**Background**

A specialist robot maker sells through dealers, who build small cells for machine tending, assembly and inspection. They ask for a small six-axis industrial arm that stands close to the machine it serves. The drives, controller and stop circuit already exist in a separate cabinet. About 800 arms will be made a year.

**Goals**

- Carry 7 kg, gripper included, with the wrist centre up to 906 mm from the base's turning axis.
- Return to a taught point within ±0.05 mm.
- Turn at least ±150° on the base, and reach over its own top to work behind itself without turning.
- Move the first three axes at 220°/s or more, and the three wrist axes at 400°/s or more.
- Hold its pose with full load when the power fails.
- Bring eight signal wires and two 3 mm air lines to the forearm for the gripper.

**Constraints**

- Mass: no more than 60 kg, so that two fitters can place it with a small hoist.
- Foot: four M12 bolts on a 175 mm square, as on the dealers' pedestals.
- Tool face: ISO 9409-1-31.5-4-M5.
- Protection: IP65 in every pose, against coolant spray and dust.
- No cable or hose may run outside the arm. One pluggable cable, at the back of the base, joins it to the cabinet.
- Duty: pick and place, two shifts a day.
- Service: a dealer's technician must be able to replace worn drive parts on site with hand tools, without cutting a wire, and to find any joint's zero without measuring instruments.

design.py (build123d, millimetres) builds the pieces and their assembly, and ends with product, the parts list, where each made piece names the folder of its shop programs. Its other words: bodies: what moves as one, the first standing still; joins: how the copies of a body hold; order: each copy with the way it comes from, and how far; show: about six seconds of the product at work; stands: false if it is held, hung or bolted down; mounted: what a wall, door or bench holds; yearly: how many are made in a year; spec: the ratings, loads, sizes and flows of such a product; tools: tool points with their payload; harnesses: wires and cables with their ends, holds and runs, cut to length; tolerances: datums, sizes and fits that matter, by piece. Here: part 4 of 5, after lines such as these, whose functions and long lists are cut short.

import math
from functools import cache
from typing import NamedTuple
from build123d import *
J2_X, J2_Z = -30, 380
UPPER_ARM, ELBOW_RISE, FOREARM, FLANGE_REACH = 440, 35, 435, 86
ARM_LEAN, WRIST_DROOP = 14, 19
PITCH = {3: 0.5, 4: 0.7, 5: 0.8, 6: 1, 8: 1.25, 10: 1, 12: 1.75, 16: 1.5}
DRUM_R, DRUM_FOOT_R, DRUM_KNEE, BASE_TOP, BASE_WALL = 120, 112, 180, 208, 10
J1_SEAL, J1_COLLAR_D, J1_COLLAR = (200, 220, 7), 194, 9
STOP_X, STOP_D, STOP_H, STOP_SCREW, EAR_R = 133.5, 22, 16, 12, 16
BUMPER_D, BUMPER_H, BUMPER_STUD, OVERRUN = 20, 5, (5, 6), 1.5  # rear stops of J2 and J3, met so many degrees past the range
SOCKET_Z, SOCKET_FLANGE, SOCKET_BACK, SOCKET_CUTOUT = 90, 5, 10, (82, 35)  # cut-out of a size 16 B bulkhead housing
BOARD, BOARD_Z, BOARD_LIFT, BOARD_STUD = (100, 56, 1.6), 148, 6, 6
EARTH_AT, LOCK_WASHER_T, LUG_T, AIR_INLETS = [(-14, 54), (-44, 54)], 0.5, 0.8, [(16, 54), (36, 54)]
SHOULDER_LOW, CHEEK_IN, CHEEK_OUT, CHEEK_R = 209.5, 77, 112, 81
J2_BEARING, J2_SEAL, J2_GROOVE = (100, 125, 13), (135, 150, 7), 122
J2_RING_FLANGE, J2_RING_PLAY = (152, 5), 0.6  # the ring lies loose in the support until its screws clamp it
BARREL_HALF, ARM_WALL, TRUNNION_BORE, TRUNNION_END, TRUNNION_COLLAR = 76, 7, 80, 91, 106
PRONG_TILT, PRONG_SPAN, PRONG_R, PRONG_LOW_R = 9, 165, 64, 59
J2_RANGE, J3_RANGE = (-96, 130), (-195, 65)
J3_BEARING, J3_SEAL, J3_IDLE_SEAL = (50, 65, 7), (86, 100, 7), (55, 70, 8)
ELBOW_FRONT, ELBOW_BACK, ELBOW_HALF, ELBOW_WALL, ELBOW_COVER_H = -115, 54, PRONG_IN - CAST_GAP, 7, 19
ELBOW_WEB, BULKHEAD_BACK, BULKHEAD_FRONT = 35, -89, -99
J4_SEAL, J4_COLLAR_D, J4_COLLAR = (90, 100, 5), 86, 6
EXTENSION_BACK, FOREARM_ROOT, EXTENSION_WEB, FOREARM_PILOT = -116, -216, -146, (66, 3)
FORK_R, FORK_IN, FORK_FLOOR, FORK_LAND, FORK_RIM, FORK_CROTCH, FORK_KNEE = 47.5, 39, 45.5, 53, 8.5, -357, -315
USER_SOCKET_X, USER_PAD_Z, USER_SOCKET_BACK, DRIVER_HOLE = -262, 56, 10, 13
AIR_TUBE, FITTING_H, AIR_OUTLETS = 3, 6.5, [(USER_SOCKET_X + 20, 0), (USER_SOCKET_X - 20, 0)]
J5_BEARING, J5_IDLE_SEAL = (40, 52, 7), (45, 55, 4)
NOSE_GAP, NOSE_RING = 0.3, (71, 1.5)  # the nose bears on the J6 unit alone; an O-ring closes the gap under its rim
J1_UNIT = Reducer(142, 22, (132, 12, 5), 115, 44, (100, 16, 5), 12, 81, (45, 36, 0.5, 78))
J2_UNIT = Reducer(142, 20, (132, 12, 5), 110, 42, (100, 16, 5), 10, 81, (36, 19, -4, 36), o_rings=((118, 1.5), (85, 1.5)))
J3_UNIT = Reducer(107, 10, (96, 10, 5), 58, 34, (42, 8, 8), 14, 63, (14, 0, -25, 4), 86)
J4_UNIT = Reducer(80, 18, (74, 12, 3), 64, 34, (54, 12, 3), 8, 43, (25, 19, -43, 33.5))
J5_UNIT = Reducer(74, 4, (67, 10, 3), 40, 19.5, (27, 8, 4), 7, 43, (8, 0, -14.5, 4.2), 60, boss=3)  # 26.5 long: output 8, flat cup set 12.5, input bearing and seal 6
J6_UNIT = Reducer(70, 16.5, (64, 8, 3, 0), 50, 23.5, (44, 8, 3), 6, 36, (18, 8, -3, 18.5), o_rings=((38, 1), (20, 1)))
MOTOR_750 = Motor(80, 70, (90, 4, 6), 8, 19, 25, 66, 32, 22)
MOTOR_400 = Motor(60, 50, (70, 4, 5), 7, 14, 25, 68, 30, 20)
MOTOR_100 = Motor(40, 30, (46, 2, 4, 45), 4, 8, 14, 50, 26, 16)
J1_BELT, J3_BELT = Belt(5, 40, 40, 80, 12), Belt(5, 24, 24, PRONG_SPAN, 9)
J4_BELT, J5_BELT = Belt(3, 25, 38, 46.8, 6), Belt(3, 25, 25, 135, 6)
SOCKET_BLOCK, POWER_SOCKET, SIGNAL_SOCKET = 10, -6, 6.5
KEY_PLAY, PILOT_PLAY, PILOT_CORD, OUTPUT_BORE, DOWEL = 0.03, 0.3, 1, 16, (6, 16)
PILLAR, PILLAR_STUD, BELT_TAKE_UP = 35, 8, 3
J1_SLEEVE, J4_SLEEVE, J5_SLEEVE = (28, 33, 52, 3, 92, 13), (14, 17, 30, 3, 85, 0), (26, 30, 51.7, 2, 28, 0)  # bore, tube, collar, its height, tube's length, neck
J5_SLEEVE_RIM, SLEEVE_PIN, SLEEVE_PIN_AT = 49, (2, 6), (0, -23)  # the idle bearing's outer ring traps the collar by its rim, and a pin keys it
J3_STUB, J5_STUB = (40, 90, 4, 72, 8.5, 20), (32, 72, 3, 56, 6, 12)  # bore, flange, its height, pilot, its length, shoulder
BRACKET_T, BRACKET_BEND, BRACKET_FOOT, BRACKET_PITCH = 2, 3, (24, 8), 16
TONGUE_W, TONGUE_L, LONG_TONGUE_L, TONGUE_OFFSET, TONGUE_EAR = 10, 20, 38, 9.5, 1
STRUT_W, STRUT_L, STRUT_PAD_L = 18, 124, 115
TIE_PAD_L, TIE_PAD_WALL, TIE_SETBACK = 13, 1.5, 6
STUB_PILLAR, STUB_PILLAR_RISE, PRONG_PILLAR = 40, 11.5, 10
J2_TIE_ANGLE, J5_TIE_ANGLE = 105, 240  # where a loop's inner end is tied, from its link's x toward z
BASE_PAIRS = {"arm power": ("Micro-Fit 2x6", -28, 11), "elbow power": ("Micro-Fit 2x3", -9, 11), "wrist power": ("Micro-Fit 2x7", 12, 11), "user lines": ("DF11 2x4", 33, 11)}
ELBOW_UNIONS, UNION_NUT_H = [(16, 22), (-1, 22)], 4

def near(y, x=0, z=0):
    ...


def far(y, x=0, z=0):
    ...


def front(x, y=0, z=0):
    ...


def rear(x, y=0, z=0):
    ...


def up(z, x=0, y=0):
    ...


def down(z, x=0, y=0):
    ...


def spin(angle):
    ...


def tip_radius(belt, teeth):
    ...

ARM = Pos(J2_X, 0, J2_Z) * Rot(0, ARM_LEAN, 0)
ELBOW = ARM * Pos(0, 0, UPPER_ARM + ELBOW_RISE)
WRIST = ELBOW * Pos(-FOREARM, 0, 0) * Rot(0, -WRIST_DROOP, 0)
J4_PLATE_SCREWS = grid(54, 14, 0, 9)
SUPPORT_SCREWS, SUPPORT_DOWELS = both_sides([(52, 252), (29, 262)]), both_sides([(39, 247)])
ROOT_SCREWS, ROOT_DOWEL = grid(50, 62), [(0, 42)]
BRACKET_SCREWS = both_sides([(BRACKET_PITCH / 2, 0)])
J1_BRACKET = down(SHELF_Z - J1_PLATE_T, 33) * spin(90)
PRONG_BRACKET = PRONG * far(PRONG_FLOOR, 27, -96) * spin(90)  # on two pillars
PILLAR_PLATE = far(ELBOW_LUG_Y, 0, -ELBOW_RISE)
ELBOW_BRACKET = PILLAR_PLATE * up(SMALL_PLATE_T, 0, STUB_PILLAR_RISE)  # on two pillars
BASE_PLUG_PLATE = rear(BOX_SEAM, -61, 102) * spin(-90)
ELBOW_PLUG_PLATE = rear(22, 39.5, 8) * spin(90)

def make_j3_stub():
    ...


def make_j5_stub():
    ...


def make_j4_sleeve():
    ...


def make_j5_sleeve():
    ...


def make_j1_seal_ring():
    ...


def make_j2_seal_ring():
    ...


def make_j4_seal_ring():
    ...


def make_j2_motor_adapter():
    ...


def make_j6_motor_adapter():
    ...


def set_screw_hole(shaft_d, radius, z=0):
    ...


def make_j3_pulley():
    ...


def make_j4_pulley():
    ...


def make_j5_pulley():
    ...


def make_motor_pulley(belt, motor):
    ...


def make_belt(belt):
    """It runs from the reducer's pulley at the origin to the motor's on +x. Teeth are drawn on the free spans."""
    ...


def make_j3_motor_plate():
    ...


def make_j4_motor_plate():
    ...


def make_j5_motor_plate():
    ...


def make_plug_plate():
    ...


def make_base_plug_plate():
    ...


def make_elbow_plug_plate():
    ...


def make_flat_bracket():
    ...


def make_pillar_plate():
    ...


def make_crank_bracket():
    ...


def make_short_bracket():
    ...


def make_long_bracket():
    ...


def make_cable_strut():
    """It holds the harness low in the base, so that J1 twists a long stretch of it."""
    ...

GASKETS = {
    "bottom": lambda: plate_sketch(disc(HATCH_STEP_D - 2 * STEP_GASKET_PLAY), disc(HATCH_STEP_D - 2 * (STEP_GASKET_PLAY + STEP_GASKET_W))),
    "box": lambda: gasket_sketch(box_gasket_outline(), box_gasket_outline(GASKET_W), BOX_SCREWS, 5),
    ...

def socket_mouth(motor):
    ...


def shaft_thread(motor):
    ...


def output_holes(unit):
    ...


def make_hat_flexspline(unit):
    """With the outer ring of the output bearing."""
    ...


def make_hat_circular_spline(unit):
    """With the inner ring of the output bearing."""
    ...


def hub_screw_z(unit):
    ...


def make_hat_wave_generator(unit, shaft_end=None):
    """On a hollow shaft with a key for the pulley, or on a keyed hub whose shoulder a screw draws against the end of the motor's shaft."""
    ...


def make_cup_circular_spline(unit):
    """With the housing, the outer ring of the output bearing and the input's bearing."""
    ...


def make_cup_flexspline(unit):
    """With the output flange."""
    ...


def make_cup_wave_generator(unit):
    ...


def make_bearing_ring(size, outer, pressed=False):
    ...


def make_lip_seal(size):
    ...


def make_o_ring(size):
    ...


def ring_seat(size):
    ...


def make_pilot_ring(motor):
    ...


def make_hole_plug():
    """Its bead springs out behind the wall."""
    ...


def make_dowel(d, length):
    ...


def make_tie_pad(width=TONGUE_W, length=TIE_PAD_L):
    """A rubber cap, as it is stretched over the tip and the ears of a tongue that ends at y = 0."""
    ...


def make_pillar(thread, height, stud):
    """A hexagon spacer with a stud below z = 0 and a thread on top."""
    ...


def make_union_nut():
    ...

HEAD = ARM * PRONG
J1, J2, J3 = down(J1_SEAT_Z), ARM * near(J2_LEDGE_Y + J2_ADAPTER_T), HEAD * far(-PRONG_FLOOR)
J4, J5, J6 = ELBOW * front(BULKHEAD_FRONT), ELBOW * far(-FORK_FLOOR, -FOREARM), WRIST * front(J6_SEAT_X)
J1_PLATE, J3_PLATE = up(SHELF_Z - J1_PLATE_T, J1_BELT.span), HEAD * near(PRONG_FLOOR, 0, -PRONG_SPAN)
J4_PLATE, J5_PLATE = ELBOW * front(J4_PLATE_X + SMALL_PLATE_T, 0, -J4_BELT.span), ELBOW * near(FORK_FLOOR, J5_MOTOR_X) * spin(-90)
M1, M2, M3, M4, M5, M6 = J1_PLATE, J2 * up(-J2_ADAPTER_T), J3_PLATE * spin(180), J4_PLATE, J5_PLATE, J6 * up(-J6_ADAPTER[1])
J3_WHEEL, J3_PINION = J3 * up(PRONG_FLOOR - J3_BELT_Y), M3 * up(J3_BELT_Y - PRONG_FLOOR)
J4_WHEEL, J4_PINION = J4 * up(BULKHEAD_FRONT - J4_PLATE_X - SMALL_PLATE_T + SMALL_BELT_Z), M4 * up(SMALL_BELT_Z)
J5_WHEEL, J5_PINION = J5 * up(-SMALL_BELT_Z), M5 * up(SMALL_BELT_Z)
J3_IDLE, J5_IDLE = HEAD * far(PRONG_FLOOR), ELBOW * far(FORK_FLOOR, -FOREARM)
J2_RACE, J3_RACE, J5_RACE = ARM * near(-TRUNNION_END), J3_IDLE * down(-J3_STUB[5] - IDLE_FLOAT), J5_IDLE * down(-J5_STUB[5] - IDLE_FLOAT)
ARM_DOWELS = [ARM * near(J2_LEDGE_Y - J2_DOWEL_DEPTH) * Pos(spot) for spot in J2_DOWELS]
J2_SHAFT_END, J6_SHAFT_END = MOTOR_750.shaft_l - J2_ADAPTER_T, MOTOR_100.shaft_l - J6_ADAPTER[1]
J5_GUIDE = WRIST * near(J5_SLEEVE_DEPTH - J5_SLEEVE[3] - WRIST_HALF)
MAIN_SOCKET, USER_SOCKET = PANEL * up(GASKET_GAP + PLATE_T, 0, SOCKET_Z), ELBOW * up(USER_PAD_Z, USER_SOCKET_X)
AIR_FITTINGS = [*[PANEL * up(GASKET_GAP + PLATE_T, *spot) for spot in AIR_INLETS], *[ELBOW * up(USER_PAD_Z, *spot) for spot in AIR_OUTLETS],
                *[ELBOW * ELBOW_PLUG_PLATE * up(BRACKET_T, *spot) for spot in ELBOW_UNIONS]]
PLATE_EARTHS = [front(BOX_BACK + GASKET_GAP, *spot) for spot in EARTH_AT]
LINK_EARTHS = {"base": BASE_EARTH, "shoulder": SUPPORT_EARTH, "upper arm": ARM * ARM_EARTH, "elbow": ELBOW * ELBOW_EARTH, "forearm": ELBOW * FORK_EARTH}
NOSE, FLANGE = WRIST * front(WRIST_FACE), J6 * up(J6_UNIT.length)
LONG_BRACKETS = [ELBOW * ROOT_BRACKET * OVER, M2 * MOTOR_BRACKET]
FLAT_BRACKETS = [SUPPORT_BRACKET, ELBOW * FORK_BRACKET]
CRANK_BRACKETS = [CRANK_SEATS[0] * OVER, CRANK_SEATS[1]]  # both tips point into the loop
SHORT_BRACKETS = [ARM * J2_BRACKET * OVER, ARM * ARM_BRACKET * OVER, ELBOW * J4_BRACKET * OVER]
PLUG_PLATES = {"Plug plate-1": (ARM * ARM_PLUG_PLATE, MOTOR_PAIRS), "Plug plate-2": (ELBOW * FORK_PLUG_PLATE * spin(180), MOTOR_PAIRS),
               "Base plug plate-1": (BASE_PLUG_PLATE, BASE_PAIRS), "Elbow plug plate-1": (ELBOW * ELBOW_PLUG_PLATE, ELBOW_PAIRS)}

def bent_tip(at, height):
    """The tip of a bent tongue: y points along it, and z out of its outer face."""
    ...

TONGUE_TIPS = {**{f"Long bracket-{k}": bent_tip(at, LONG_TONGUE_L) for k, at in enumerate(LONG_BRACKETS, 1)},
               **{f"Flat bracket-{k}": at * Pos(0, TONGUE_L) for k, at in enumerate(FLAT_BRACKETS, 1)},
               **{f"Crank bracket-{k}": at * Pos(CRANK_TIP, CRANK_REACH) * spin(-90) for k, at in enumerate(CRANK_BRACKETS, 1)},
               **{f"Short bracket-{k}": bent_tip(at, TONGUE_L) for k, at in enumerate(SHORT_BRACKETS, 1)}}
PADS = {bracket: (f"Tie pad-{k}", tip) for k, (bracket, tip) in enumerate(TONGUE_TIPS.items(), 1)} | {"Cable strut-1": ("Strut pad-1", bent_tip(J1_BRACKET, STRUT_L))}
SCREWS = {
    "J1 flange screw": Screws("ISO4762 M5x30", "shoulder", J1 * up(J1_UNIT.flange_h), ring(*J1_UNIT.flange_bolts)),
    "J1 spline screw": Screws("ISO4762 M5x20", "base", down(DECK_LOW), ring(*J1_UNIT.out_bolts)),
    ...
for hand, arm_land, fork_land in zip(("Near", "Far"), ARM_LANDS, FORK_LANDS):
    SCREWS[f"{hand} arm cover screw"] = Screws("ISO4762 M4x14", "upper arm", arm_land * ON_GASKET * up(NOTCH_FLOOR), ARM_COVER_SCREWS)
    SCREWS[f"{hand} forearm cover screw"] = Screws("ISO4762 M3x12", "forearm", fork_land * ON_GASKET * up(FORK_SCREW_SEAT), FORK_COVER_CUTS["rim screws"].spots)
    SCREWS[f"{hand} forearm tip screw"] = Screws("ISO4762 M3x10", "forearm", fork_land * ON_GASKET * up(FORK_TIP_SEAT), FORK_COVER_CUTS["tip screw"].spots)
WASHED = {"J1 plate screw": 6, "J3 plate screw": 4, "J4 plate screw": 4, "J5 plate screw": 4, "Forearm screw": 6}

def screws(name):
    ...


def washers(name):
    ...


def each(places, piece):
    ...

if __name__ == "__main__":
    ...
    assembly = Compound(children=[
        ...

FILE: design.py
        up(BASE_TOP) * make_j1_seal_ring(),  # J1 seal ring-1
        J2 * make_hat_flexspline(J2_UNIT),  # J2 flexspline-1
        J2 * spin(ARM_LEAN) * make_hat_circular_spline(J2_UNIT),  # J2 circular spline-1
        J2 * make_hat_wave_generator(J2_UNIT, J2_SHAFT_END),  # J2 wave generator-1
        J2 * down(0) * ring_seat(J2_UNIT.o_rings[0]) * make_o_ring(J2_UNIT.o_rings[0]),  # J2 flange O-ring-1
        J2 * up(J2_UNIT.length) * ring_seat(J2_UNIT.o_rings[1]) * make_o_ring(J2_UNIT.o_rings[1]),  # J2 output O-ring-1
        M2 * make_pilot_ring(MOTOR_750),  # J2 motor O-ring-1
        M2 * make_j2_motor_adapter(),  # J2 motor adapter-1
        J2_RACE * make_bearing_ring(J2_BEARING, outer=False),  # J2 bearing inner ring-1
        J2_RACE * make_bearing_ring(J2_BEARING, outer=True),  # J2 bearing outer ring-1
        ARM * far(BARREL_HALF - J2_SEAL[2]) * make_lip_seal(J2_SEAL),  # J2 seal-1
        near(-CHEEK_IN - J2_RING_FLANGE[1], J2_X, J2_Z) * make_j2_seal_ring(),  # J2 seal ring-1
        J3 * make_cup_circular_spline(J3_UNIT),  # J3 circular spline-1
        J3 * spin(PRONG_TILT) * make_cup_flexspline(J3_UNIT),  # J3 flexspline-1
        J3 * make_cup_wave_generator(J3_UNIT),  # J3 wave generator-1
        J3_WHEEL * make_j3_pulley(),  # J3 pulley-1
        J3_PINION * make_motor_pulley(J3_BELT, MOTOR_400),  # J3 motor pulley-1
        J3_WHEEL * spin(-90) * make_belt(J3_BELT),  # J3 belt-1
        J3_PLATE * make_j3_motor_plate(),  # J3 motor plate-1
        ELBOW * near(ELBOW_HALF - J3_SEAL[2], 0, -ELBOW_RISE) * make_lip_seal(J3_SEAL),  # J3 seal-1
        J3_IDLE * make_j3_stub(),  # J3 stub-1
        J3_IDLE * up(-J3_STUB[5]) * make_lip_seal(J3_IDLE_SEAL),  # J3 idle seal-1
        J3_RACE * make_bearing_ring(J3_BEARING, outer=False),  # J3 bearing inner ring-1
        J3_RACE * make_bearing_ring(J3_BEARING, outer=True, pressed=True),  # J3 bearing outer ring-1
        J4 * make_hat_flexspline(J4_UNIT),  # J4 flexspline-1
        J4 * make_hat_circular_spline(J4_UNIT),  # J4 circular spline-1
        J4 * make_hat_wave_generator(J4_UNIT),  # J4 wave generator-1
        J4_WHEEL * make_j4_pulley(),  # J4 pulley-1
        *each([J4_PINION, J5_PINION], make_motor_pulley(J4_BELT, MOTOR_100)),  # Small motor pulley
        J4_WHEEL * spin(-90) * make_belt(J4_BELT),  # J4 belt-1
        J4_PLATE * make_j4_motor_plate(),  # J4 motor plate-1
        *each([ELBOW * rear(BULKHEAD_BACK, y, z) for y, z in J4_PLATE_SCREWS], make_pillar(4, PILLAR, PILLAR_STUD)),  # Motor pillar
        J4 * up(J4_UNIT.length) * make_j4_sleeve(),  # J4 sleeve-1
        ELBOW * front(EXTENSION_BACK) * make_lip_seal(J4_SEAL),  # J4 seal-1
        ELBOW * front(ELBOW_FRONT) * make_j4_seal_ring(),  # J4 seal ring-1
        J5 * make_cup_circular_spline(J5_UNIT),  # J5 circular spline-1
        J5 * spin(-WRIST_DROOP) * make_cup_flexspline(J5_UNIT),  # J5 flexspline-1
        J5 * make_cup_wave_generator(J5_UNIT),  # J5 wave generator-1
        J5_WHEEL * make_j5_pulley(),  # J5 pulley-1
        J5_WHEEL * spin(180) * make_belt(J5_BELT),  # J5 belt-1
        J5_PLATE * make_j5_motor_plate(),  # J5 motor plate-1
        J5_IDLE * make_j5_stub(),  # J5 stub-1
        J5_IDLE * up(-J5_STUB[5]) * make_lip_seal(J5_IDLE_SEAL),  # J5 idle seal-1

        J5_GUIDE * make_j5_sleeve(),  # J5 sleeve-1
        J5_GUIDE * Pos(SLEEVE_PIN_AT) * make_dowel(*SLEEVE_PIN),  # Sleeve pin-1
        J5_RACE * make_bearing_ring(J5_BEARING, outer=False),  # J5 bearing inner ring-1
        J5_RACE * make_bearing_ring(J5_BEARING, outer=True, pressed=True),  # J5 bearing outer ring-1
        J6 * make_hat_flexspline(J6_UNIT),  # J6 flexspline-1
        J6 * make_hat_circular_spline(J6_UNIT),  # J6 circular spline-1
        J6 * make_hat_wave_generator(J6_UNIT, J6_SHAFT_END),  # J6 wave generator-1
        J6 * down(0) * ring_seat(J6_UNIT.o_rings[0]) * make_o_ring(J6_UNIT.o_rings[0]),  # J6 flange O-ring-1
        FLANGE * ring_seat(J6_UNIT.o_rings[1]) * make_o_ring(J6_UNIT.o_rings[1]),  # J6 output O-ring-1
        M6 * make_pilot_ring(MOTOR_100),  # J6 motor O-ring-1
        M6 * make_j6_motor_adapter(),  # J6 motor adapter-1
        *each([*[far(CHEEK_IN - DOWEL[1] / 2) * Pos(x, z) for x, z in SUPPORT_DOWELS], ELBOW * front(FOREARM_ROOT + DOWEL[1] / 2, *ROOT_DOWEL[0]), *ARM_DOWELS], make_dowel(*DOWEL)),  # Dowel
        *each(LONG_BRACKETS, make_long_bracket()),  # Long bracket
        *each(FLAT_BRACKETS, make_flat_bracket()),  # Flat bracket
        *each(SHORT_BRACKETS, make_short_bracket()),  # Short bracket
        J1_BRACKET * make_cable_strut(),  # Cable strut-1
        *each(CRANK_BRACKETS, make_crank_bracket()),  # Crank bracket
        ELBOW * PILLAR_PLATE * make_pillar_plate(),  # Pillar plate-1
        *each([ARM * PRONG_BRACKET * Pos(spot) for spot in BRACKET_SCREWS], make_pillar(3, PRONG_PILLAR, BOARD_STUD)),  # Prong pillar
        *each([ELBOW * ELBOW_BRACKET * Pos(spot) for spot in BRACKET_SCREWS], make_pillar(3, STUB_PILLAR, BOARD_STUD)),  # Stub pillar
        *each(TONGUE_TIPS.values(), make_tie_pad()),  # Tie pad
        bent_tip(J1_BRACKET, STRUT_L) * make_tie_pad(STRUT_W, STRUT_PAD_L),  # Strut pad-1
        *each([PLUG_PLATES[f"Plug plate-{k}"][0] for k in (1, 2)], make_plug_plate()),  # Plug plate
        BASE_PLUG_PLATE * make_base_plug_plate(),  # Base plug plate-1
        ELBOW * ELBOW_PLUG_PLATE * make_elbow_plug_plate(),  # Elbow plug plate-1
        *each([ELBOW * ELBOW_PLUG_PLATE * down(0, *spot) for spot in ELBOW_UNIONS], make_union_nut()),  # Union nut
        *each([ELBOW * front(FORK_CROTCH, y, z) for y, z in ROOT_SCREWS], make_hole_plug()),  # Hole plug
        *screws("J1 flange screw"),  # J1 flange screw
        *screws("J1 spline screw"),  # J1 spline screw
        *screws("J2 flange screw"),  # J2 flange screw
        *screws("J2 output screw"),  # J2 output screw
        *screws("J3 flange screw"),  # J3 flange screw
        *screws("J3 output screw"),  # J3 output screw
        *screws("J4 flange screw"),  # J4 flange screw
        *screws("J4 output screw"),  # J4 output screw
        *screws("J5 flange screw"),  # J5 flange screw
        *screws("J5 output screw"),  # J5 output screw
        *screws("J6 flange screw"),  # J6 flange screw
        *screws("J6 output screw"),  # J6 output screw
        *screws("J1 motor screw"),  # J1 motor screw
        *screws("J2 motor screw"),  # J2 motor screw
        *screws("J3 motor screw"),  # J3 motor screw
        *screws("J4 motor screw"),  # J4 motor screw
        *screws("J5 motor screw"),  # J5 motor screw
        *screws("J6 motor screw"),  # J6 motor screw
        *screws("J1 plate screw"),  # J1 plate screw
        *washers("J1 plate screw"),  # J1 plate washer
        *screws("J3 plate screw"),  # J3 plate screw
        *washers("J3 plate screw"),  # J3 plate washer
        *screws("J4 plate screw"),  # J4 plate screw
        *washers("J4 plate screw"),  # J4 plate washer
        *screws("J5 plate screw"),  # J5 plate screw
        *washers("J5 plate screw"),  # J5 plate washer
        *screws("J1 pulley set screw"),  # J1 pulley set screw
        *screws("J3 pulley set screw"),  # J3 pulley set screw
        *screws("J4 pulley set screw"),  # J4 pulley set screw
        *screws("J5 pulley set screw"),  # J5 pulley set screw
        *screws("J1 motor set screw"),  # J1 motor set screw
        *screws("J2 motor set screw"),  # J2 motor set screw
        *screws("J3 motor set screw"),  # J3 motor set screw
        *screws("J4 motor set screw"),  # J4 motor set screw
        *screws("J5 motor set screw"),  # J5 motor set screw
        *screws("J6 motor set screw"),  # J6 motor set screw
        *screws("J2 shaft screw"),  # J2 shaft screw
        *screws("J6 shaft screw"),  # J6 shaft screw
        *screws("Support screw"),  # Support screw
        *screws("J2 ring screw"),  # J2 ring screw
        *screws("J3 stub screw"),  # J3 stub screw
        *screws("J5 stub screw"),  # J5 stub screw
        *screws("Forearm screw"),  # Forearm screw
        *washers("Forearm screw"),  # Forearm washer
        *screws("Stop screw"),  # Stop screw
        *screws("Arm blanking screw"),  # Arm blanking screw
        *screws("Elbow blanking screw"),  # Elbow blanking screw
        *screws("J1 bracket screw"),  # J1 bracket screw
        *screws("Support bracket screw"),  # Support bracket screw
        *screws("J2 bracket screw"),  # J2 bracket screw
        *screws("Motor bracket screw"),  # Motor bracket screw
        *screws("Arm bracket screw"),  # Arm bracket screw
        *screws("Prong bracket screw"),  # Prong bracket screw
        *screws("Elbow bracket screw"),  # Elbow bracket screw
        *screws("Pillar plate screw"),  # Pillar plate screw
        *screws("J4 bracket screw"),  # J4 bracket screw
        *screws("Root bracket screw"),  # Root bracket screw
        *screws("Fork bracket screw"),  # Fork bracket screw
        *screws("Base plug plate screw"),  # Base plug plate screw
        *screws("Arm plug plate screw"),  # Arm plug plate screw
        *screws("Elbow plug plate screw"),  # Elbow plug plate screw
        *screws("Fork plug plate screw"),  # Fork plug plate screw
        *screws("Bottom cover screw"),  # Bottom cover screw
        *screws("Box screw"),  # Box screw
        *screws("Connector plate screw"),  # Connector plate screw
        *screws("Socket screw"),  # Socket screw
        *screws("Board screw"),  # Board screw
        *screws("Earth screw"),  # Earth screw
        *screws("Base earth screw"),  # Base earth screw
        *screws("Shoulder earth screw"),  # Shoulder earth screw
        *screws("Upper arm earth screw"),  # Upper arm earth screw
        *screws("Elbow earth screw"),  # Elbow earth screw
        *screws("Forearm earth screw"),  # Forearm earth screw
        *screws("Belt cover screw"),  # Belt cover screw
        *screws("Round cover screw"),  # Round cover screw
        *screws("Oval plate screw"),  # Oval plate screw
        *screws("Shoulder cover screw"),  # Shoulder cover screw
        *screws("Elbow cover screw"),  # Elbow cover screw
        *screws("Near arm cover screw"),  # Near arm cover screw
        *screws("Near forearm cover screw"),  # Near forearm cover screw
        *screws("Near forearm tip screw"),  # Near forearm tip screw
        *screws("Far arm cover screw"),  # Far arm cover screw
        *screws("Far forearm cover screw"),  # Far forearm cover screw
        *screws("Far forearm tip screw"),  # Far forearm tip screw
    ])


def point(at, x=0, y=0, z=0):
    return [round(v, 3) for v in (at * Pos(x, y, z)).position]


def way(at, x=0, y=0, z=1):
    return [round(v, 6) for v in ((at * Pos(x, y, z)).position - at.position).normalized()]


# ================================================================ wiring
# The cabinet holds the six servo drives, the brake outputs and the two-channel stop circuit, which cuts the drives and drops the brakes.
# All that follows comes from it through the main socket:
#   pins  1-36  six to a motor: U, V, W of its drive (200 V; J1 and J2 4.4 A, J3 2.6 A, J4 to J6 1 A, three times that for a second),
#               earth, and its brake output (24 V, 0.3 to 0.4 A), to the motor's Micro-Fit socket
#   pins 43-57  5 V 0.5 A, six RS-485 pairs and their screen, to J7 of the encoder board; its J1 to J6 add 3.6 V from the cell and go to the motors' GH sockets
#   pins 61-68  eight user lines (24 V, 0.5 A), to the M12 socket on the forearm
#   earth contact  to the connector plate, on from link to link, and from the forearm to the J6 motor's frame in the wrist
# Each RS-485 pair is a cable of its own with an earthed screen; all else is single fine-stranded wires. Two air lines for the tool run with them.
# In a loose braid, the bundle twists along the axes of J1 and J4, sways in a bow to the middle of J2, and rolls in a U beside J3 and J5.
# Every harness is pinned and tested on the bench. They part at plug pairs, whose housings pass through the joints and the belts.
MOTOR_OF = {1: ("Large", 1), 2: ("Large", 2), 3: ("Medium", 1), 4: ("Small", 1), 5: ("Small", 2), 6: ("Wrist", 1)}
MOTOR_AT = dict(enumerate([M1, M2, M3, M4, M5, M6], 1))
SERVOS = {"Large": MOTOR_750, "Medium": MOTOR_400, "Small": MOTOR_100, "Wrist": MOTOR_100}
MOTOR_WIRE = {"Large": ("AWG20", 4.4, 0.4), "Medium": ("AWG22", 2.6, 0.35), "Small": ("AWG26", 1, 0.3), "Wrist": ("AWG26", 1, 0.3)}
SIGNAL_PINS, USER_PINS = 42, 60
DATA_CABLE, DATA_CABLE_D = "2xAWG28 screened robot cable, PTFE, twisted pair", 2.7  # built as NEMA WC 27500: two 0.8 cores, a 0.2 screen and a 0.35 jacket
FINE_WIRE, PANEL_WIRE = "AWG28 flex PTFE", "AWG26 flex PTFE"
COLOURS = ["white", "brown", "green", "yellow", "grey", "pink", "blue", "red"]  # DIN 47100
POWER_PLUG, SIGNAL_PLUG = "Micro-Fit 2x3", "JST GH 6"
BOND, PLUG_BOND = "1 mm2 flex PTFE green-yellow", "0.75 mm2 flex PTFE green-yellow"
J2_LOOP_Y, J3_LOOP_Y, J3_FLOOR_Y, J5_LOOP_Y = 104, 95, 85, 53


def pin(end, number):
    """An end is a housing, or a housing and the count of pins that come first."""
    name, offset = (end, 0) if isinstance(end, str) else end
    return f"{name}.{offset + number}"


def power_wires(axis, start, end):
    """The J6 motor is earthed by the bond that goes from link to link."""
    gauge, amps, brake = MOTOR_WIRE[MOTOR_OF[axis][0]]
    cores = [(f"U{axis}", gauge, "red", amps), (f"V{axis}", gauge, "white", amps), (f"W{axis}", gauge, "black", amps), ("PE", gauge, "green-yellow", 0),
             (f"BRAKE{axis}", "AWG26", "yellow", brake), ("BRAKE_0V", "AWG26", "blue", brake)]
    return [[net, pin(start, k), pin(end, k), f"{size} flex PTFE {colour}", current] for k, (net, size, colour, current) in enumerate(cores, 1) if (axis, net) != (6, "PE")]


def encoder_wires(start, end):
    return [[net, pin(start, k), pin(end, k), f"{FINE_WIRE} {colour}", amps] for k, net, colour, amps in ((1, "+5V", "red", 0.08), (2, "GND", "black", 0.08), (5, "VBAT", "orange", 0.001))]


def data_cable(axis, start, end):
    first, last = ([pin(side, k).split(".") for k in (3, 4, 6)] for side in (start, end))
    cores = [(f"SD{axis}P", "white", 0.02), (f"SD{axis}N", "brown", 0.02), ("SHIELD", "black", 0)]
    return {"kind": DATA_CABLE, "d": DATA_CABLE_D, "from": first[0][0], "to": last[0][0], "cores": [[net, a, b, colour, amps] for (net, colour, amps), (_, a), (_, b) in zip(cores, first, last)]}


def user_wires(start, end, wire=FINE_WIRE):
    return [[f"USER{k}", pin(start, k), pin(end, k), f"{wire} {colour}", 0.5] for k, colour in enumerate(COLOURS, 1)]


def hoses(*pairs):
    return [{"kind": "PU hose 3x2", "d": AIR_TUBE, "from": f"air{start}", "to": f"air{end}"} for start, end in pairs]


def tied(bracket, bundle, side=1):
    """A tie round the bundle and the padded tongue of a bracket."""
    pad, tip = PADS[bracket]
    return {"tie": pad, "at": point(tip, 0, -TIE_SETBACK, BRACKET_T / 2 + side * ((BRACKET_T + bundle) / 2 + TIE_PAD_WALL)), "along": way(tip, 0, 1, 0)}


def loop(axis, y, spots):
    return [point(axis, x, y, z) for x, z in spots]


def breakout(link, at, along):
    return {"at": point(link, *at), "along": way(link, *along)}


def covered(cover, *via):
    return {"via": list(via), "cover": cover}


def plug(on, by, at, x=0, **more):
    return {"on": on, "by": by, "at": point(at, x), "out": way(at), "row": way(at, 1, 0, 0), **more}


def plug_pairs(plate, mate, side, suffix="", **more):
    """One side of the plug pairs in a plate."""
    at, pairs = PLUG_PLATES[plate]
    return {f"{name}{suffix}": plug(plate, by, at * side(BRACKET_T / 2, x, y), mates=f"{mate}.{name}{suffix}", **more) for name, (by, x, y) in pairs.items()}


def hose_ends(*numbers, mouth=down(-USER_SOCKET_BACK)):
    return {f"air{k}": plug(f"Air fitting-{k}", "fitting", AIR_FITTINGS[k - 1] * mouth) for k in numbers}


def motor_plugs(axis, suffix=None, **more):
    size, number = MOTOR_OF[axis]
    mouth = MOTOR_AT[axis] * socket_mouth(SERVOS[size]) * down(0)
    return {f"{name}{suffix or axis}": plug(f"{size} motor stator-{number}", by, mouth, x, **more)
            for name, by, x in (("power", POWER_PLUG, POWER_SOCKET), ("encoder", SIGNAL_PLUG, SIGNAL_SOCKET))}


def earth_washer(link):
    return f"Earth lock washer-{len(PLATE_EARTHS) + 1 + list(LINK_EARTHS).index(link)}"


def earth_lug(washer, at):
    """Its barrel is sized for the wire that comes and the one that goes on."""
    return {"on": washer, "by": "ring M4", "mm2": 2.5, "at": point(at, 0, 0, LOCK_WASHER_T), "out": way(at, -1, 0, 0), "row": way(at)}


def link_earths(*links):
    return {f"{link} earth": earth_lug(earth_washer(link), LINK_EARTHS[link]) for link in links}


def board_outlets(*axes):
    return {f"board{axis}": {"board": "Encoder board-1", "ref": f"J{axis}", "keyed": "numbered sleeve"} for axis in axes}


BASE_PINS = {2: "arm power", 3: ("arm power", 6), 4: "elbow power", 5: "wrist power", 6: ("wrist power", 6)}
ELBOW_PINS = {5: ("forearm power", "forearm signals"), 6: (("forearm power", 6), ("forearm signals", 6))}
ELBOW_USER_PINS, ELBOW_BOND_PIN = ("forearm signals", 12), pin(ELBOW_PINS[6][0], 4)


def panel_harness():
    """It stays on the connector plate. Its two service loops let the box stand off the base while it is plugged in."""
    ends = {
        "main": plug("Connector plate-1", "heavy-duty 72", MAIN_SOCKET * down(-SOCKET_BACK), drawn="Main socket-1", amps=10),
        "inlet": {"board": "Encoder board-1", "ref": "J7"}, "plate earth": earth_lug("Earth lock washer-1", PLATE_EARTHS[0]),
        **link_earths("base"), **board_outlets(1), **motor_plugs(1), **plug_pairs("Base plug plate-1", "Arm", up),
    }
    inlet = [("5V_IN", "red", 0.5), ("GND", "black", 0.5), *[(f"SD{axis}{pole}", colour, 0.02) for axis in MOTOR_OF for pole, colour in zip("PN", ("white", COLOURS[axis]))], ("SHIELD", "violet", 0)]
    wires = [["PE", "main.PE", "plate earth.1", BOND], ["PE", "plate earth.1", "base earth.1", BOND],
             *[wire for axis in MOTOR_OF for wire in power_wires(axis, ("main", 6 * (axis - 1)), BASE_PINS.get(axis, "power1"))],
             *[[net, f"main.{SIGNAL_PINS + k}", f"inlet.{k}", f"{PANEL_WIRE} {colour}", amps] for k, (net, colour, amps) in enumerate(inlet, 1)],
             *encoder_wires("board1", "encoder1"), *user_wires(("main", USER_PINS), "user lines", PANEL_WIRE)]
    holds = {"plate": breakout(up(0), (134, 28, 60), (-1, 2, -1)), "motor1": breakout(up(0), (112, 52, 48), (1, 0, 0)), "pairs": breakout(up(0), (112, -53, 104), (1, 0, 0))}
    runs = [
        covered("twisted", "inlet", 60, [138, 0, 110], "main"), ["main", 55, "plate"], ["plate earth", 50, "plate"],
        covered("braid", "plate", 130, [128, 52, 56], [128, 55, 84], [144, 55, 76], [136, 54, 50], "motor1"), ["board1", 175, [128, 40, 122], [146, 44, 76], "motor1"],
        ["power1", 55, "motor1"], ["encoder1", 48, "motor1"], ["base earth", 55, "motor1"],
        covered("braid", "main", 125, [138, -14, 92], [134, -30, 118], [140, -48, 126], [134, -54, 106], "pairs"),
        *[[name, length, "pairs"] for name, length in zip(BASE_PAIRS, (52, 44, 46, 62))],
    ]
    return {"name": "Panel", "after": "@box", "ends": ends, "holds": holds, "runs": runs, "wires": wires, "cables": [data_cable(1, "board1", "encoder1")]}


def arm_harness():
    """From the base to the elbow. It is led in from the shoulder's far cheek, down through J1 and up through the arm."""
    ends = {
        "plate earth": earth_lug("Earth lock washer-2", PLATE_EARTHS[1]), **link_earths("shoulder", "upper arm", "elbow"),
        **board_outlets(2, 3, 4, 5, 6), **hose_ends(1, 2, 5, 6), **motor_plugs(3), **motor_plugs(4),
        **plug_pairs("Base plug plate-1", "Panel", down), **plug_pairs("Plug plate-1", "J2 leads", up, 2), **plug_pairs("Elbow plug plate-1", "Forearm", down),
    }
    chain = [f"{link} earth.1" for link in ("plate", "shoulder", "upper arm", "elbow")]
    far_ends = {axis: ELBOW_PINS.get(axis, (f"power{axis}", f"encoder{axis}")) for axis in BASE_PINS}
    wires = [*[["PE", start, end, BOND] for start, end in zip(chain, chain[1:])], ["PE", chain[-1], ELBOW_BOND_PIN, PLUG_BOND], *user_wires("user lines", ELBOW_USER_PINS),
             *[wire for axis, (power, signal) in far_ends.items() for wire in power_wires(axis, BASE_PINS[axis], power) + encoder_wires(f"board{axis}", signal)]]
    cables = [*[data_cable(axis, f"board{axis}", signal) for axis, (_, signal) in far_ends.items()], *hoses((1, 5), (2, 6))]
    holds = {
        "board": breakout(up(0), (128, -10, 88), (0, 0, 1)),
        "box": breakout(up(0), (116, -46, 44), (2, 1, 0)),
        "pairs": breakout(up(0), (12, -54, 98), (1, 0, 0)),
        "drum": breakout(up(0), (-58, -22, 30), (0, -2, 1)),
        "below J1": tied("Cable strut-1", 12.6),
        "support": tied("Flat bracket-1", 12.6),
        "trunnion": tied("Short bracket-1", 12.6),
        "motor3": breakout(HEAD, (12, 42, -222), (0, 0, 1)),
        "window": tied("Short bracket-2", 10.4),
        "prong": tied("Crank bracket-1", 10.4, -1),
        "stub": tied("Crank bracket-2", 10.4),
        "pillar": {"tie": "Stub pillar-1", **breakout(ELBOW, (-5, 62, -31.5), (0, 1, 0))},
        "motor4": breakout(ELBOW, (-22, 28, -34), (4, 1, -2)),
        "elbow": breakout(ELBOW, (-22, 25, 12), (1, 0, 0)),
    }
    runs = [
        *[[f"board{axis}", length, "board"] for axis, length in zip(BASE_PINS, (82, 72, 68, 70, 78))],
        ["board", 75, "box"], ["plate earth", 70, "box"], ["air1", 95, "box"], ["air2", 112, "box"],
        *[[name, length, "pairs"] for name, length in zip(BASE_PAIRS, (60, 48, 48, 62))], covered("braid", "pairs", 125, [-36, -56, 76], "drum"),
        covered("braid", "box", 245, [52, -54, 46], [16, -80, 56], [-34, -78, 54], "drum"),  # a service loop
        covered("braid", "drum", 108, [-46, 0, 17], [-10, 0, 14], "below J1"),
        covered("braid", "below J1", 345, [0, 0, 150], [0, 0, 235], [0, 30, 262], [2, 76, 261], "support"),
        ["shoulder earth", 66, [-20, 104, 298], "support"],
        covered("braid", "support", 142, *loop(Pos(J2_X, 0, J2_Z), J2_LOOP_Y, [(22, -49), (11, -9)]), "trunnion"),
        covered("braid", "trunnion", 250, point(ARM, -4, 52, 48), point(ARM, 10, 38, 90), point(ARM, 22, 34, 160), "motor3"),
        ["motor3", 85, point(HEAD, 0, 62, -190), point(HEAD, -16, 80, -188), "power2"], ["motor3", 132, point(HEAD, -2, 58, -188), point(HEAD, -20, 80, -162), "encoder2"],
        ["power3", 56, "motor3"], ["encoder3", 70, "motor3"], covered("braid", "motor3", 100, point(HEAD, 8, 44, -165), "window"),
        ["upper arm earth", 65, point(HEAD, 24, 82, -160), "window"],
        covered("braid", "window", 175, *loop(HEAD, J3_FLOOR_Y, [(2, -118), (-1, -80), (12, -60), (32, -58)]), point(HEAD, 46, 92, -74), "prong"),
        covered("braid", "prong", 374, *loop(HEAD, J3_LOOP_Y, [(41, -135), (30, -166), (0, -184)]), *loop(HEAD, J3_FLOOR_Y, [(-29, -166), (-37, -123), (-38, -75), (-39, -30)]),
                point(HEAD, -33, J3_LOOP_Y, 12), "stub"),
        covered("braid", "stub", 70, point(ELBOW, 15, 96, -20), point(ELBOW, 8, 87, -35), "pillar"), covered("braid", "pillar", 40, "motor4"),
        ["elbow earth", 165, point(ELBOW, 58, 10, -48), point(ELBOW, 36, 28, -44), "motor4"],
        ["power4", 80, point(ELBOW, 22, 14, -23), "motor4"], ["encoder4", 95, point(ELBOW, 26, 12, -23), "motor4"],
        covered("braid", "motor4", 68, point(ELBOW, -40, 24, -10), "elbow"),
        ["elbow", 39, "forearm power"], ["elbow", 46, "forearm signals"], ["elbow", 42, "air5"], ["elbow", 39, "air6"],
    ]
    return {"name": "Arm", "after": "Base plug plate screw-1", "ends": ends, "holds": holds, "runs": runs, "wires": wires, "cables": cables}


def forearm_harness():
    """It is fed through J4 from the elbow. Unplugged there, it lets the J4 motor and belt off."""
    ends = {
        # The contact carrier, 11 across, is pinned on the bench and clicks into the socket from behind.
        "user": plug("Forearm-1", "M12 12", USER_SOCKET * down(-USER_SOCKET_BACK), drawn="User socket-1", fitted_in_place=True),
        **link_earths("forearm"), **hose_ends(3, 4), **hose_ends(5, 6, mouth=up(FITTING_H)), **motor_plugs(5),
        **plug_pairs("Elbow plug plate-1", "Arm", up), **plug_pairs("Plug plate-2", "J6 leads", down, 6),
    }
    wires = [["PE", ELBOW_BOND_PIN, "forearm earth.1", PLUG_BOND], ["PE", "forearm earth.1", "power6.4", PLUG_BOND], *user_wires(ELBOW_USER_PINS, "user"),
             *[wire for axis, (power, signal) in ELBOW_PINS.items() for wire in power_wires(axis, power, f"power{axis}") + encoder_wires(signal, f"encoder{axis}")]]
    cables = [*[data_cable(axis, signal, f"encoder{axis}") for axis, (_, signal) in ELBOW_PINS.items()], *hoses((5, 3), (6, 4))]
    holds = {"behind J4": tied("Short bracket-3", 9.2), "root": tied("Long bracket-1", 9.2)}
    runs = [
        ["forearm power", 70, point(ELBOW, 52, 16, 18), "behind J4"], ["forearm signals", 100, point(ELBOW, 62, 15, 4), "behind J4"],
        ["air5", 80, point(ELBOW, 60, 12, 21), "behind J4"], ["air6", 78, point(ELBOW, 58, 12, 7), "behind J4"],
        covered("braid", "behind J4", 296, point(ELBOW, -60), point(ELBOW, -130), "root"),
        ["root", 65, point(ELBOW, -262, 28, 5), "power5"], ["root", 125, point(ELBOW, -262, 30, -6), "encoder5"], ["root", 60, "user"],
        ["root", 70, point(ELBOW, -258, -12, 16), "air3"], ["root", 75, point(ELBOW, -268, -8, 26), "air4"], ["root", 150, point(ELBOW, -268, 26, 34), "forearm earth"],
        ["root", 95, point(ELBOW, -260, -24, -18), "encoder6"], ["root", 125, point(ELBOW, -266, -16, -26), point(ELBOW, -300, -18, -34), "power6"],
    ]
    return {"name": "Forearm", "after": "Forearm earth screw-1", "ends": ends, "holds": holds, "runs": runs, "wires": wires, "cables": cables}


def barrel_leads():
    """No hand reaches the J2 motor's sockets in the barrel, so these are plugged in and tied before it goes in, and drawn up the shank."""
    ends = {**plug_pairs("Plug plate-1", "Arm", down, 2), **motor_plugs(2, " socket", after="J2 motor adapter-1")}
    holds = {"sockets": breakout(ARM, (-30, 4, 47), (0, -1, 0)), "head": breakout(HEAD, (-6, 22, -226), (-1, 0, 3)),
             "adapter": tied("Long bracket-2", 5.6, -1) | {"after": "Motor bracket screw-1"}}
    runs = [["power socket", 65, point(ARM, -18, 42, 46), "sockets"], ["encoder socket", 90, point(ARM, -12, 46, 52), "sockets"],
            ["sockets", 98, point(ARM, -18, -40, 46), "adapter"], covered("braid", "adapter", 200, point(ARM, 2, 10, 76), point(ARM, 15, 12, 150), "head"),
            ["head", 62, "power2"], ["head", 105, point(HEAD, -27, 27, -170), "encoder2"]]
    return {"name": "J2 leads", "after": "@J2 motor", "ends": ends, "holds": holds, "runs": runs,
            "wires": power_wires(2, "power socket", "power2") + encoder_wires("encoder socket", "encoder2"), "cables": [data_cable(2, "encoder socket", "encoder2")]}


def wrist_leads():
    """The J6 motor's own leads: tied to the sleeve that turns with the wrist, they roll in a U under the far cover."""
    ends = {**plug_pairs("Plug plate-2", "Forearm", up, 6), "motor": plug("Wrist motor stator-1", "lead", WRIST * far(MOTOR_100.frame / 2, 8, 2), pitch=0.4)}
    holds = {"fork": tied("Flat bracket-2", 5.2), "plugs": breakout(ELBOW, (-338, 47, 0), (2, -1, -2)),
             "sleeve": {"tie": "J5 sleeve-1", **breakout(J5_GUIDE * spin(J5_TIE_ANGLE), (J5_SLEEVE[1] / 2 + 1.5, 0, -J5_SLEEVE[4] - 2.5), (0, 1, 0))}}
    roll = loop(ELBOW * Pos(-FOREARM, 0), J5_LOOP_Y, [(126, -27), (153, -3), (143, 31), (108, 39), (34, 35), (-4, 33), (-29, 13), (-22, -8)])
    runs = [["power6", 55, point(ELBOW, -320, 40, -22), "plugs"], ["encoder6", 105, point(ELBOW, -318, 40, -25), point(ELBOW, -285, 41, -31), "plugs"],
            covered("braid", "plugs", 115, *loop(ELBOW, 51, [(-358, 7), (-383, -11), (-366, -30)]), "fork"), covered("braid", "fork", 327, *roll, "sleeve"),
            ["motor", 66, point(WRIST, 8, 47, -4), "sleeve"]]
    wires = [["PE", "motor.10", "power6.4", "AWG20 flex PTFE green-yellow"], *power_wires(6, ("motor", 6), "power6"), *encoder_wires("motor", "encoder6")]
    return {"name": "J6 leads", "after": "J5 stub screw-1", "ends": ends, "holds": holds, "runs": runs, "wires": wires, "cables": [data_cable(6, "motor", "encoder6")]}


# ================================================================ the product
WHITE, BLACK, BLACKENED = "#f2f2f0 paint", "#1b1b1d paint", "blackened steel"
CASTING, BAR = "aluminium A356", "aluminium 6061-T6"  # the castings are heat-treated to T6 before they are milled
MADE = [
    (["Base", "Connector box"], CASTING, BLACK),
    (["Shoulder", "Shoulder support", "Shoulder cover", "Upper arm", "Arm cover", "Elbow housing", "Elbow cover", "Forearm extension", "Forearm",
      "Forearm cover", "Wrist housing"], CASTING, WHITE),
    (["Round cover", "Oval plate", "Belt cover"], "aluminium 5052-H32", WHITE),
    (["Connector plate"], "aluminium 5052-H32", BLACK),
    (["Bottom cover"], "steel DC01", BLACK),
    (["Wrist nose"], BAR, "#1b1b1d anodised"),
    (["Tool flange"], "steel C45", BLACKENED),
    (["J3 stub", "J5 stub", "J1 seal ring", "J2 seal ring", "J4 seal ring"], BAR, "grey anodised aluminium"),
    (["J2 motor adapter", "J6 motor adapter"], "aluminium 7075-T6", "aluminium"),
    (["J1 pulley", "J3 pulley", "J4 pulley", "J5 pulley"], BAR, "grey anodised aluminium"),
    (["J1 sleeve", "J4 sleeve", "J5 sleeve"], "acetal (POM)", "white plastic"),
    (["J1 motor plate", "J3 motor plate", "J4 motor plate", "J5 motor plate", "Pillar plate"], "mild steel S235", "zinc steel"),
    (["Long bracket", "Short bracket", "Flat bracket", "Crank bracket", "Cable strut", "Plug plate", "Base plug plate", "Elbow plug plate"], "structural steel S355", "zinc steel"),
    ([f"{name.capitalize()} gasket" for name in GASKETS], "rubber NBR", "light grey rubber"),
    (["Bottom gasket", "Box gasket", "Plate gasket"], "rubber NBR", "black rubber"),
    (["Encoder board"], "FR4", "green plastic"),
]
MOTOR_PARTS = {"stator": (0.5, "black paint"), "rotor": (0.22, "steel"), "brake": (0.24, "dark grey paint"), "encoder": (0.04, "black plastic")}
MOTORS = {"Large": ("750 W 2.39 N m 4.4 A, to 4210 rpm", 2800), "Medium": ("400 W 1.27 N m 2.6 A, to 4740 rpm", 1500),
          "Small": ("100 W 0.32 N m 1 A, to 6000 rpm", 550), "Wrist": ("100 W 0.32 N m 1 A, to 6000 rpm, with leads", 550)}
BRAKE_TORQUE = {"Large": 3.2, "Medium": 1.5, "Small": 0.32, "Wrist": 0.32}  # N m at least
UNIT_PARTS = ("flexspline", "circular spline", "wave generator")
UNITS = {
    1: (J1_UNIT, "size 32, 80:1, hat type, hollow shaft", (1150, 1750, 700)),
    2: (J2_UNIT, "size 32, 100:1, hat type", (1300, 1350, 450)),
    3: (J3_UNIT, "size 25, 80:1, cup type, input shaft", (400, 1100, 300)),
    4: (J4_UNIT, "size 17, 50:1, hat type, hollow shaft", (350, 450, 200)),
    5: (J5_UNIT, "size 17, 80:1, flat cup type, 26.5 long, input shaft on two bearings", (110, 390, 65)),
    6: (J6_UNIT, "size 14, 50:1, hat type", (220, 140, 50)),
}
PINIONS = {1: "J1 motor pulley-1", 3: "J3 motor pulley-1", 4: "Small motor pulley-1", 5: "Small motor pulley-2"}
BELTS = {1: J1_BELT, 3: J3_BELT, 4: J4_BELT, 5: J5_BELT}
LINKS = ["base", "shoulder", "upper arm", "elbow", "forearm", "wrist", "flange"]
# Axis, range from the pose as drawn, turns of the wave generator to one of the joint, rated and peak N m, degrees a second.
# The cabinet keeps each joint in its range; 1.5 degrees beyond it, J1 meets a stop that holds the drive's peak torque.
AXES = {
    1: (up(BASE_TOP), (-170, 170), -80, 153, 395, 315),
    2: (ARM * near(0), [end + ARM_LEAN for end in J2_RANGE], -101, 178, 433, 250),
    3: (HEAD * near(0), J3_RANGE, -80, 76, 178, 355),
    4: (J4, (-170, 170), 51, 19, 44, 450),
    5: (WRIST * near(0), (-120 - WRIST_DROOP, 120 - WRIST_DROOP), -80, 17, 29, 450),
    6: (J6, (-360, 360), 51, 9, 23, 700),
}
CARRIER = {1: "base", 2: "upper arm", 3: "upper arm", 4: "elbow", 5: "forearm", 6: "wrist"}


def thread(d, at, depth, male=False):
    return {"male": male, "d": d, "pitch": PITCH[d], "from": point(at), "to": point(at, 0, 0, -depth)}


def threads(holes):
    return [thread(holes.d, holes.at * Pos(x, y), holes.depth) for x, y in holes.spots]


def bought(name, grams, finish="steel", material="steel", **more):
    return {"bought": name, "grams": grams, "finish": finish, "material": material, **more}

def pieces():
    listed = {name: {"folder": name.lower().replace(" ", "_"), "material": material, "finish": finish} for names, material, finish in MADE for name in names}
    listed |= {name: {"bought": group.size} for name, group in SCREWS.items()}
    listed |= {name.replace("screw", "washer"): {"bought": f"ISO7089 M{d}"} for name, d in WASHED.items()}
    for name in ("Box screw", "Connector plate screw", "Socket screw", "Oval plate screw", "J6 flange screw", "J6 output screw"):
        listed[name]["finish"] = BLACKENED
    for name in SCREWS:
        if any(word in name for word in ("cover screw", "tip screw", "blanking screw")):
            listed[name]["finish"] = "stainless steel"
    for size, (rating, grams) in MOTORS.items():
        for part, (share, finish) in MOTOR_PARTS.items():
            listed[f"{size} motor {part}"] = bought(f"AC servo motor 200 V {rating}, 24 V brake of {BRAKE_TORQUE[size]} N m, 17-bit absolute encoder, short keyed shaft with seal", round(share * grams), finish)
        listed[f"{size} motor rotor"]["threads"] = threads(shaft_thread(SERVOS[size]))
    for axis, (unit, kind, masses) in UNITS.items():
        for part, grams in zip(UNIT_PARTS, masses):
            listed[f"J{axis} {part}"] = bought(f"strain wave reducer {kind}, sealed crossed-roller output", grams)
        listed[f"J{axis} {'flexspline' if unit.body_d else 'circular spline'}"]["threads"] = threads(output_holes(unit))
        if unit.o_rings:
            listed[f"J{axis} wave generator"]["threads"] = threads(set_screw_hole(unit.shaft[1], unit.shaft[0] / 2, hub_screw_z(unit)))
            rings = zip(("flange", "output", "motor"), [*unit.o_rings, (SERVOS[MOTOR_OF[axis][0]].pilot, PILOT_CORD)])
            listed |= {f"J{axis} {face} O-ring": {"bought": f"ORING {bore}x{cord}"} for face, (bore, cord) in rings}
    for axis, motor, grams in ((1, MOTOR_750, 130), (3, MOTOR_400, 30), (4, MOTOR_100, 9)):
        belt = BELTS[axis]
        listed[PINIONS[axis][:-2]] = bought(f"flanged pulley HTD {belt.pitch}M, {belt.motor_teeth} teeth, {belt.width} wide, keyed bore {motor.shaft_d}", grams, "aluminium", "aluminium",
                                            threads=threads(set_screw_hole(motor.shaft_d, tip_radius(belt, belt.motor_teeth))))
    for axis, belt in BELTS.items():
        teeth = math.ceil(2 * belt.span / belt.pitch + (belt.teeth + belt.motor_teeth) / 2)
        listed[f"J{axis} belt"] = bought(f"toothed belt HTD {teeth * belt.pitch}-{belt.pitch}M-{belt.width}", round(teeth * belt.pitch ** 2 * belt.width / 1300), "black rubber", "rubber CR")
    for axis, number, (bore, outside, width), grams in ((2, 6820, J2_BEARING, 155), (3, 6810, J3_BEARING, 26), (5, 6808, J5_BEARING, 17)):
        listed |= {f"J{axis} bearing {side} ring": bought(f"sealed ball bearing {number}-2RS {bore} x {outside} x {width}", grams) for side in ("inner", "outer")}
    for name, (shaft, outside, width), grams in (("J1", J1_SEAL, 60), ("J2", J2_SEAL, 35), ("J3", J3_SEAL, 20), ("J3 idle", J3_IDLE_SEAL, 16), ("J4", J4_SEAL, 16), ("J5 idle", J5_IDLE_SEAL, 6)):
        listed[f"{name} seal"] = bought(f"radial lip seal NBR {shaft} x {outside} x {width}", grams, "black rubber", "rubber NBR")
    for name, d, height, stud, grams in (("Board pillar", 3, BOARD_LIFT, BOARD_STUD, 1.3), ("Motor pillar", 4, PILLAR, PILLAR_STUD, 11),
                                         ("Prong pillar", 3, PRONG_PILLAR, BOARD_STUD, 2), ("Stub pillar", 3, STUB_PILLAR, BOARD_STUD, 8)):
        listed[name] = bought(f"hexagon spacer M{d} x {height}, male and female", grams, "zinc steel", threads=[thread(d, up(0), stud, True), thread(d, up(height), 2 * d - 1)])
    return listed | {
        "Hole plug": bought(f"blanking plug {DRIVER_HOLE}", 1, "light grey rubber", "rubber NBR"),
        "Dowel": {"bought": f"ISO2338 {DOWEL[0]}x{DOWEL[1]}"},
        "Sleeve pin": {"bought": "ISO2338 {}x{}".format(*SLEEVE_PIN)},
        "Tie pad": bought(f"push-on cap for {TONGUE_W} x {BRACKET_T} flat bar, {TIE_PAD_L} long", 1, "black rubber", "rubber NBR"),
        "Strut pad": bought(f"push-on grip for {STRUT_W} x {BRACKET_T} flat bar, {STRUT_PAD_L} long", 10, "black rubber", "rubber NBR"),
        "Union nut": bought("bulkhead nut M10 x 1", 2, "nickel", "brass", threads=[thread(10, up(UNION_NUT_H), UNION_NUT_H)]),
        "Stop buffer": bought(f"stop bush {STOP_SCREW} x {STOP_D} x {STOP_H}, polyurethane on a steel tube", 11, "black rubber"),
        "Stop screw": bought(f"low-head socket screw DIN 7984 M{STOP_SCREW} x 30, grade 8.8", 33, BLACKENED, threads=[thread(STOP_SCREW, up(0), 30, True)]),
        "Bumper": bought(f"stud buffer {BUMPER_D} x {BUMPER_H}, polyurethane on a steel plate with an M{BUMPER_STUD[0]} stud", 7, "light grey rubber", threads=[thread(BUMPER_STUD[0], up(0), BUMPER_STUD[1], True)]),
        "Nose O-ring": {"bought": "ORING {}x{}".format(*NOSE_RING)},
        "Main socket": bought("heavy-duty connector size 16 B, bulkhead housing with its gasket, 72 crimp contacts and earth, 250 V 10 A", 260, BLACK, "aluminium"),
        "Earth lock washer": bought("serrated lock washer DIN 6798 A 4.3", 0.1, "zinc steel"),
        "Air fitting": bought(f"push-in bulkhead fitting for {AIR_TUBE} mm tube, M10 x 1, with sealing ring", 8, "nickel", "brass", threads=[thread(10, up(0), USER_SOCKET_BACK, True)]),
        "User socket": bought("M12 panel socket, 12 crimp contacts, 30 V 1.5 A, with sealing ring and cap", 22, "nickel", "brass", threads=[thread(16, up(0), USER_SOCKET_BACK, True)]),
    }


def copies(name):
    return [f"{name}-{k + 1}" for k in range(len(SCREWS[name].spots))]


def washers_of(name):
    return [copy.replace("screw", "washer") for copy in copies(name) if name in WASHED]


def motor(axis, *parts):
    size, number = MOTOR_OF[axis]
    return [f"{size} motor {part}-{number}" for part in parts or MOTOR_PARTS]


def reducer(axis, *parts):
    return [f"J{axis} {part}-1" for part in parts or UNIT_PARTS]


def numbered(names):
    return [name if name[-1].isdigit() or name[0] == "@" else f"{name}-1" for name in names]


def bodies():
    groups = {
        "base": ["Base"],
        "shoulder": ["Shoulder", "Shoulder support", "Round cover", "Oval plate", "Shoulder gasket", "Shoulder cover", "J1 flexspline", "J1 sleeve", "J1 seal", "J2 circular spline",
                     "J2 output O-ring", "J2 bearing outer ring", "Dowel-1", "Dowel-2", "Flat bracket-1", "J2 seal ring", "Bumper-1"],
        "upper arm": ["Upper arm", "Arm gasket-1", "Arm gasket-2", "Arm cover-1", "Arm cover-2", "J2 flexspline", "J2 flange O-ring", "J2 motor O-ring", "J2 motor adapter", "J2 bearing inner ring",
                      "J3 circular spline", "J3 belt", "J3 motor plate", "J3 stub", "J3 bearing inner ring", "Short bracket-1", "Long bracket-2", "J2 seal", "Bumper-2", "Plug plate-1",
                      "Short bracket-2", "Crank bracket-1", "Prong pillar-1", "Prong pillar-2", "Dowel-4", "Dowel-5"],
        "elbow": ["Elbow housing", "Elbow gasket", "Elbow cover", "J3 flexspline", "J3 seal", "J3 bearing outer ring", "J4 flexspline", "J4 belt", "J4 motor plate",
                  "J3 idle seal", "J4 seal ring", "Belt gasket", "Belt cover", "Short bracket-3", *[f"Motor pillar-{k}" for k in range(1, 5)],
                  "Crank bracket-2", "Pillar plate", "Stub pillar-1", "Stub pillar-2", "Elbow plug plate", "Air fitting-5", "Air fitting-6", "Union nut-1", "Union nut-2"],
        "forearm": ["Forearm extension", "Forearm", "Forearm gasket-1", "Forearm gasket-2", "Forearm cover-1", "Forearm cover-2", "User socket", "J4 circular spline", "J4 sleeve", "J4 seal",
                    "J5 circular spline", "J5 belt", "J5 motor plate", "J5 stub", "J5 bearing inner ring", "Dowel-3", "Long bracket-1", "Flat bracket-2", "Plug plate-2",
                    "Air fitting-3", "Air fitting-4", *[f"Hole plug-{k}" for k in range(1, 5)]],
        "wrist": ["Wrist housing", "Wrist nose", "J5 flexspline", "J5 bearing outer ring", "J6 flexspline", "J6 flange O-ring", "J6 motor O-ring", "J6 motor adapter",
                  "J5 idle seal", "J5 sleeve", "Sleeve pin", "Nose O-ring"],
        "flange": ["Tool flange", "J6 circular spline", "J6 output O-ring"],
    }
    for axis in AXES:
        groups[CARRIER[axis]] += motor(axis, "stator", "brake", "encoder")
        groups[f"J{axis} rotor"] = [*motor(axis, "rotor"), PINIONS.get(axis, f"J{axis} wave generator")]
        if axis in BELTS:
            groups[f"J{axis} input"] = [f"J{axis} wave generator", f"J{axis} pulley"]
    for link in LINK_EARTHS:
        groups[link].append(earth_washer(link))
    for name, group in SCREWS.items():
        groups[group.body] += copies(name) + washers_of(name)
    return {body: numbered(names) + [PADS[name][0] for name in numbered(names) if name in PADS] for body, names in groups.items()}


def mechanism():
    joints, couples, drives = [], [], []
    for axis, (at, travel, ratio, rated, peak, speed) in AXES.items():
        name, rotor, shaft = f"J{axis}", f"J{axis} rotor", f"J{axis} {'input' if axis in BELTS else 'rotor'}"
        hinge = {"type": "hinge", "on": LINKS[axis - 1], "axis": way(at)}
        joints.append({"name": name, "moves": LINKS[axis], "at": point(at), "range": travel, **hinge})
        joints.append({"name": rotor, "moves": rotor, "at": point(MOTOR_AT[axis]), **hinge, "on": CARRIER[axis]})
        couples.append({"follows": shaft, "drive": name, "ratio": ratio, "unit": True,
                        "between": reducer(axis, "wave generator", "circular spline" if ratio > 0 else "flexspline")})
        if axis in BELTS:
            joints.append({"name": shaft, "moves": shaft, "at": point(at), **hinge})
            couples.append({"follows": rotor, "drive": shaft, "between": [PINIONS[axis], f"J{axis} pulley-1"], "belt": f"J{axis} belt-1"})
        drives.append({"joint": name, "by": motor(axis, "stator", "rotor"), "rated": rated, "peak": peak, "speed": speed, "brake": True})
    return {"joints": joints, "couples": couples, "drives": drives}


def put(names, at=None, travel=0):
    """One step: the copies come down the z axis of the frame at, or up it if the travel is negative."""
    step = {"put": numbered([names] if isinstance(names, str) else names)}
    return step | ({"from": way(at, 0, 0, math.copysign(1, travel)), "travel": abs(travel)} if travel else {})


def drive_in(name, travel=60):
    return put(copies(name), SCREWS[name].at, travel)


def drive_in_washed(name, travel=60):
    return [put(washers_of(name), SCREWS[name].at, travel), drive_in(name, travel)]


def group(name, *steps):
    return {"group": name, "steps": list(steps)}


def motor_group(axis, *more):
    at = MOTOR_AT[axis]
    mount = [put(f"J{axis} motor {part}", at, 50) for part in (["plate"] if axis in BELTS else ["O-ring", "adapter"])]
    end_screw = [] if axis in BELTS else [drive_in(f"J{axis} shaft screw")]
    return group(f"J{axis} motor", put(motor(axis)), *mount, drive_in(f"J{axis} motor screw", 140),
                 put(PINIONS.get(axis, f"J{axis} wave generator"), at, 50), *end_screw, drive_in(f"J{axis} motor set screw", 90), *more)


def input_group(axis, side):
    return group(f"J{axis} unit", put(reducer(axis)), put(f"J{axis} pulley", side, 40), drive_in(f"J{axis} pulley set screw"))


def bearing(axis):
    return [f"J{axis} bearing inner ring", f"J{axis} bearing outer ring"]


def idle_side(axis):
    return [put(bearing(axis), far(0), 70), put(f"J{axis} idle seal", far(0), 70), put(f"J{axis} stub", far(0), 70), drive_in(f"J{axis} stub screw")]


def earthing(link):
    return [put(earth_washer(link), LINK_EARTHS[link], 60), drive_in(f"{link.capitalize()} earth screw")]


def padded(bracket, at, travel):
    """The pad is pushed onto the tongue, and the bracket is put in place."""
    pad, tip = PADS[bracket]
    name = f"padded {bracket.lower().replace('-', ' ')}"
    return [group(name, put(bracket), put(pad, tip * far(0), STRUT_L if bracket == "Cable strut-1" else TONGUE_L)), put(f"@{name}", at, travel)]


def belt_on(axis):
    return {"put": [f"J{axis} belt-1"], "in_place": "threaded"}  # the endless belt is looped over its pulleys while the motor's plate is slack


def close_with(gasket, cover, land, *screw_names):
    return [put(gasket, land, 130), put(cover, land, 130), *[drive_in(name, 130) for name in screw_names]]
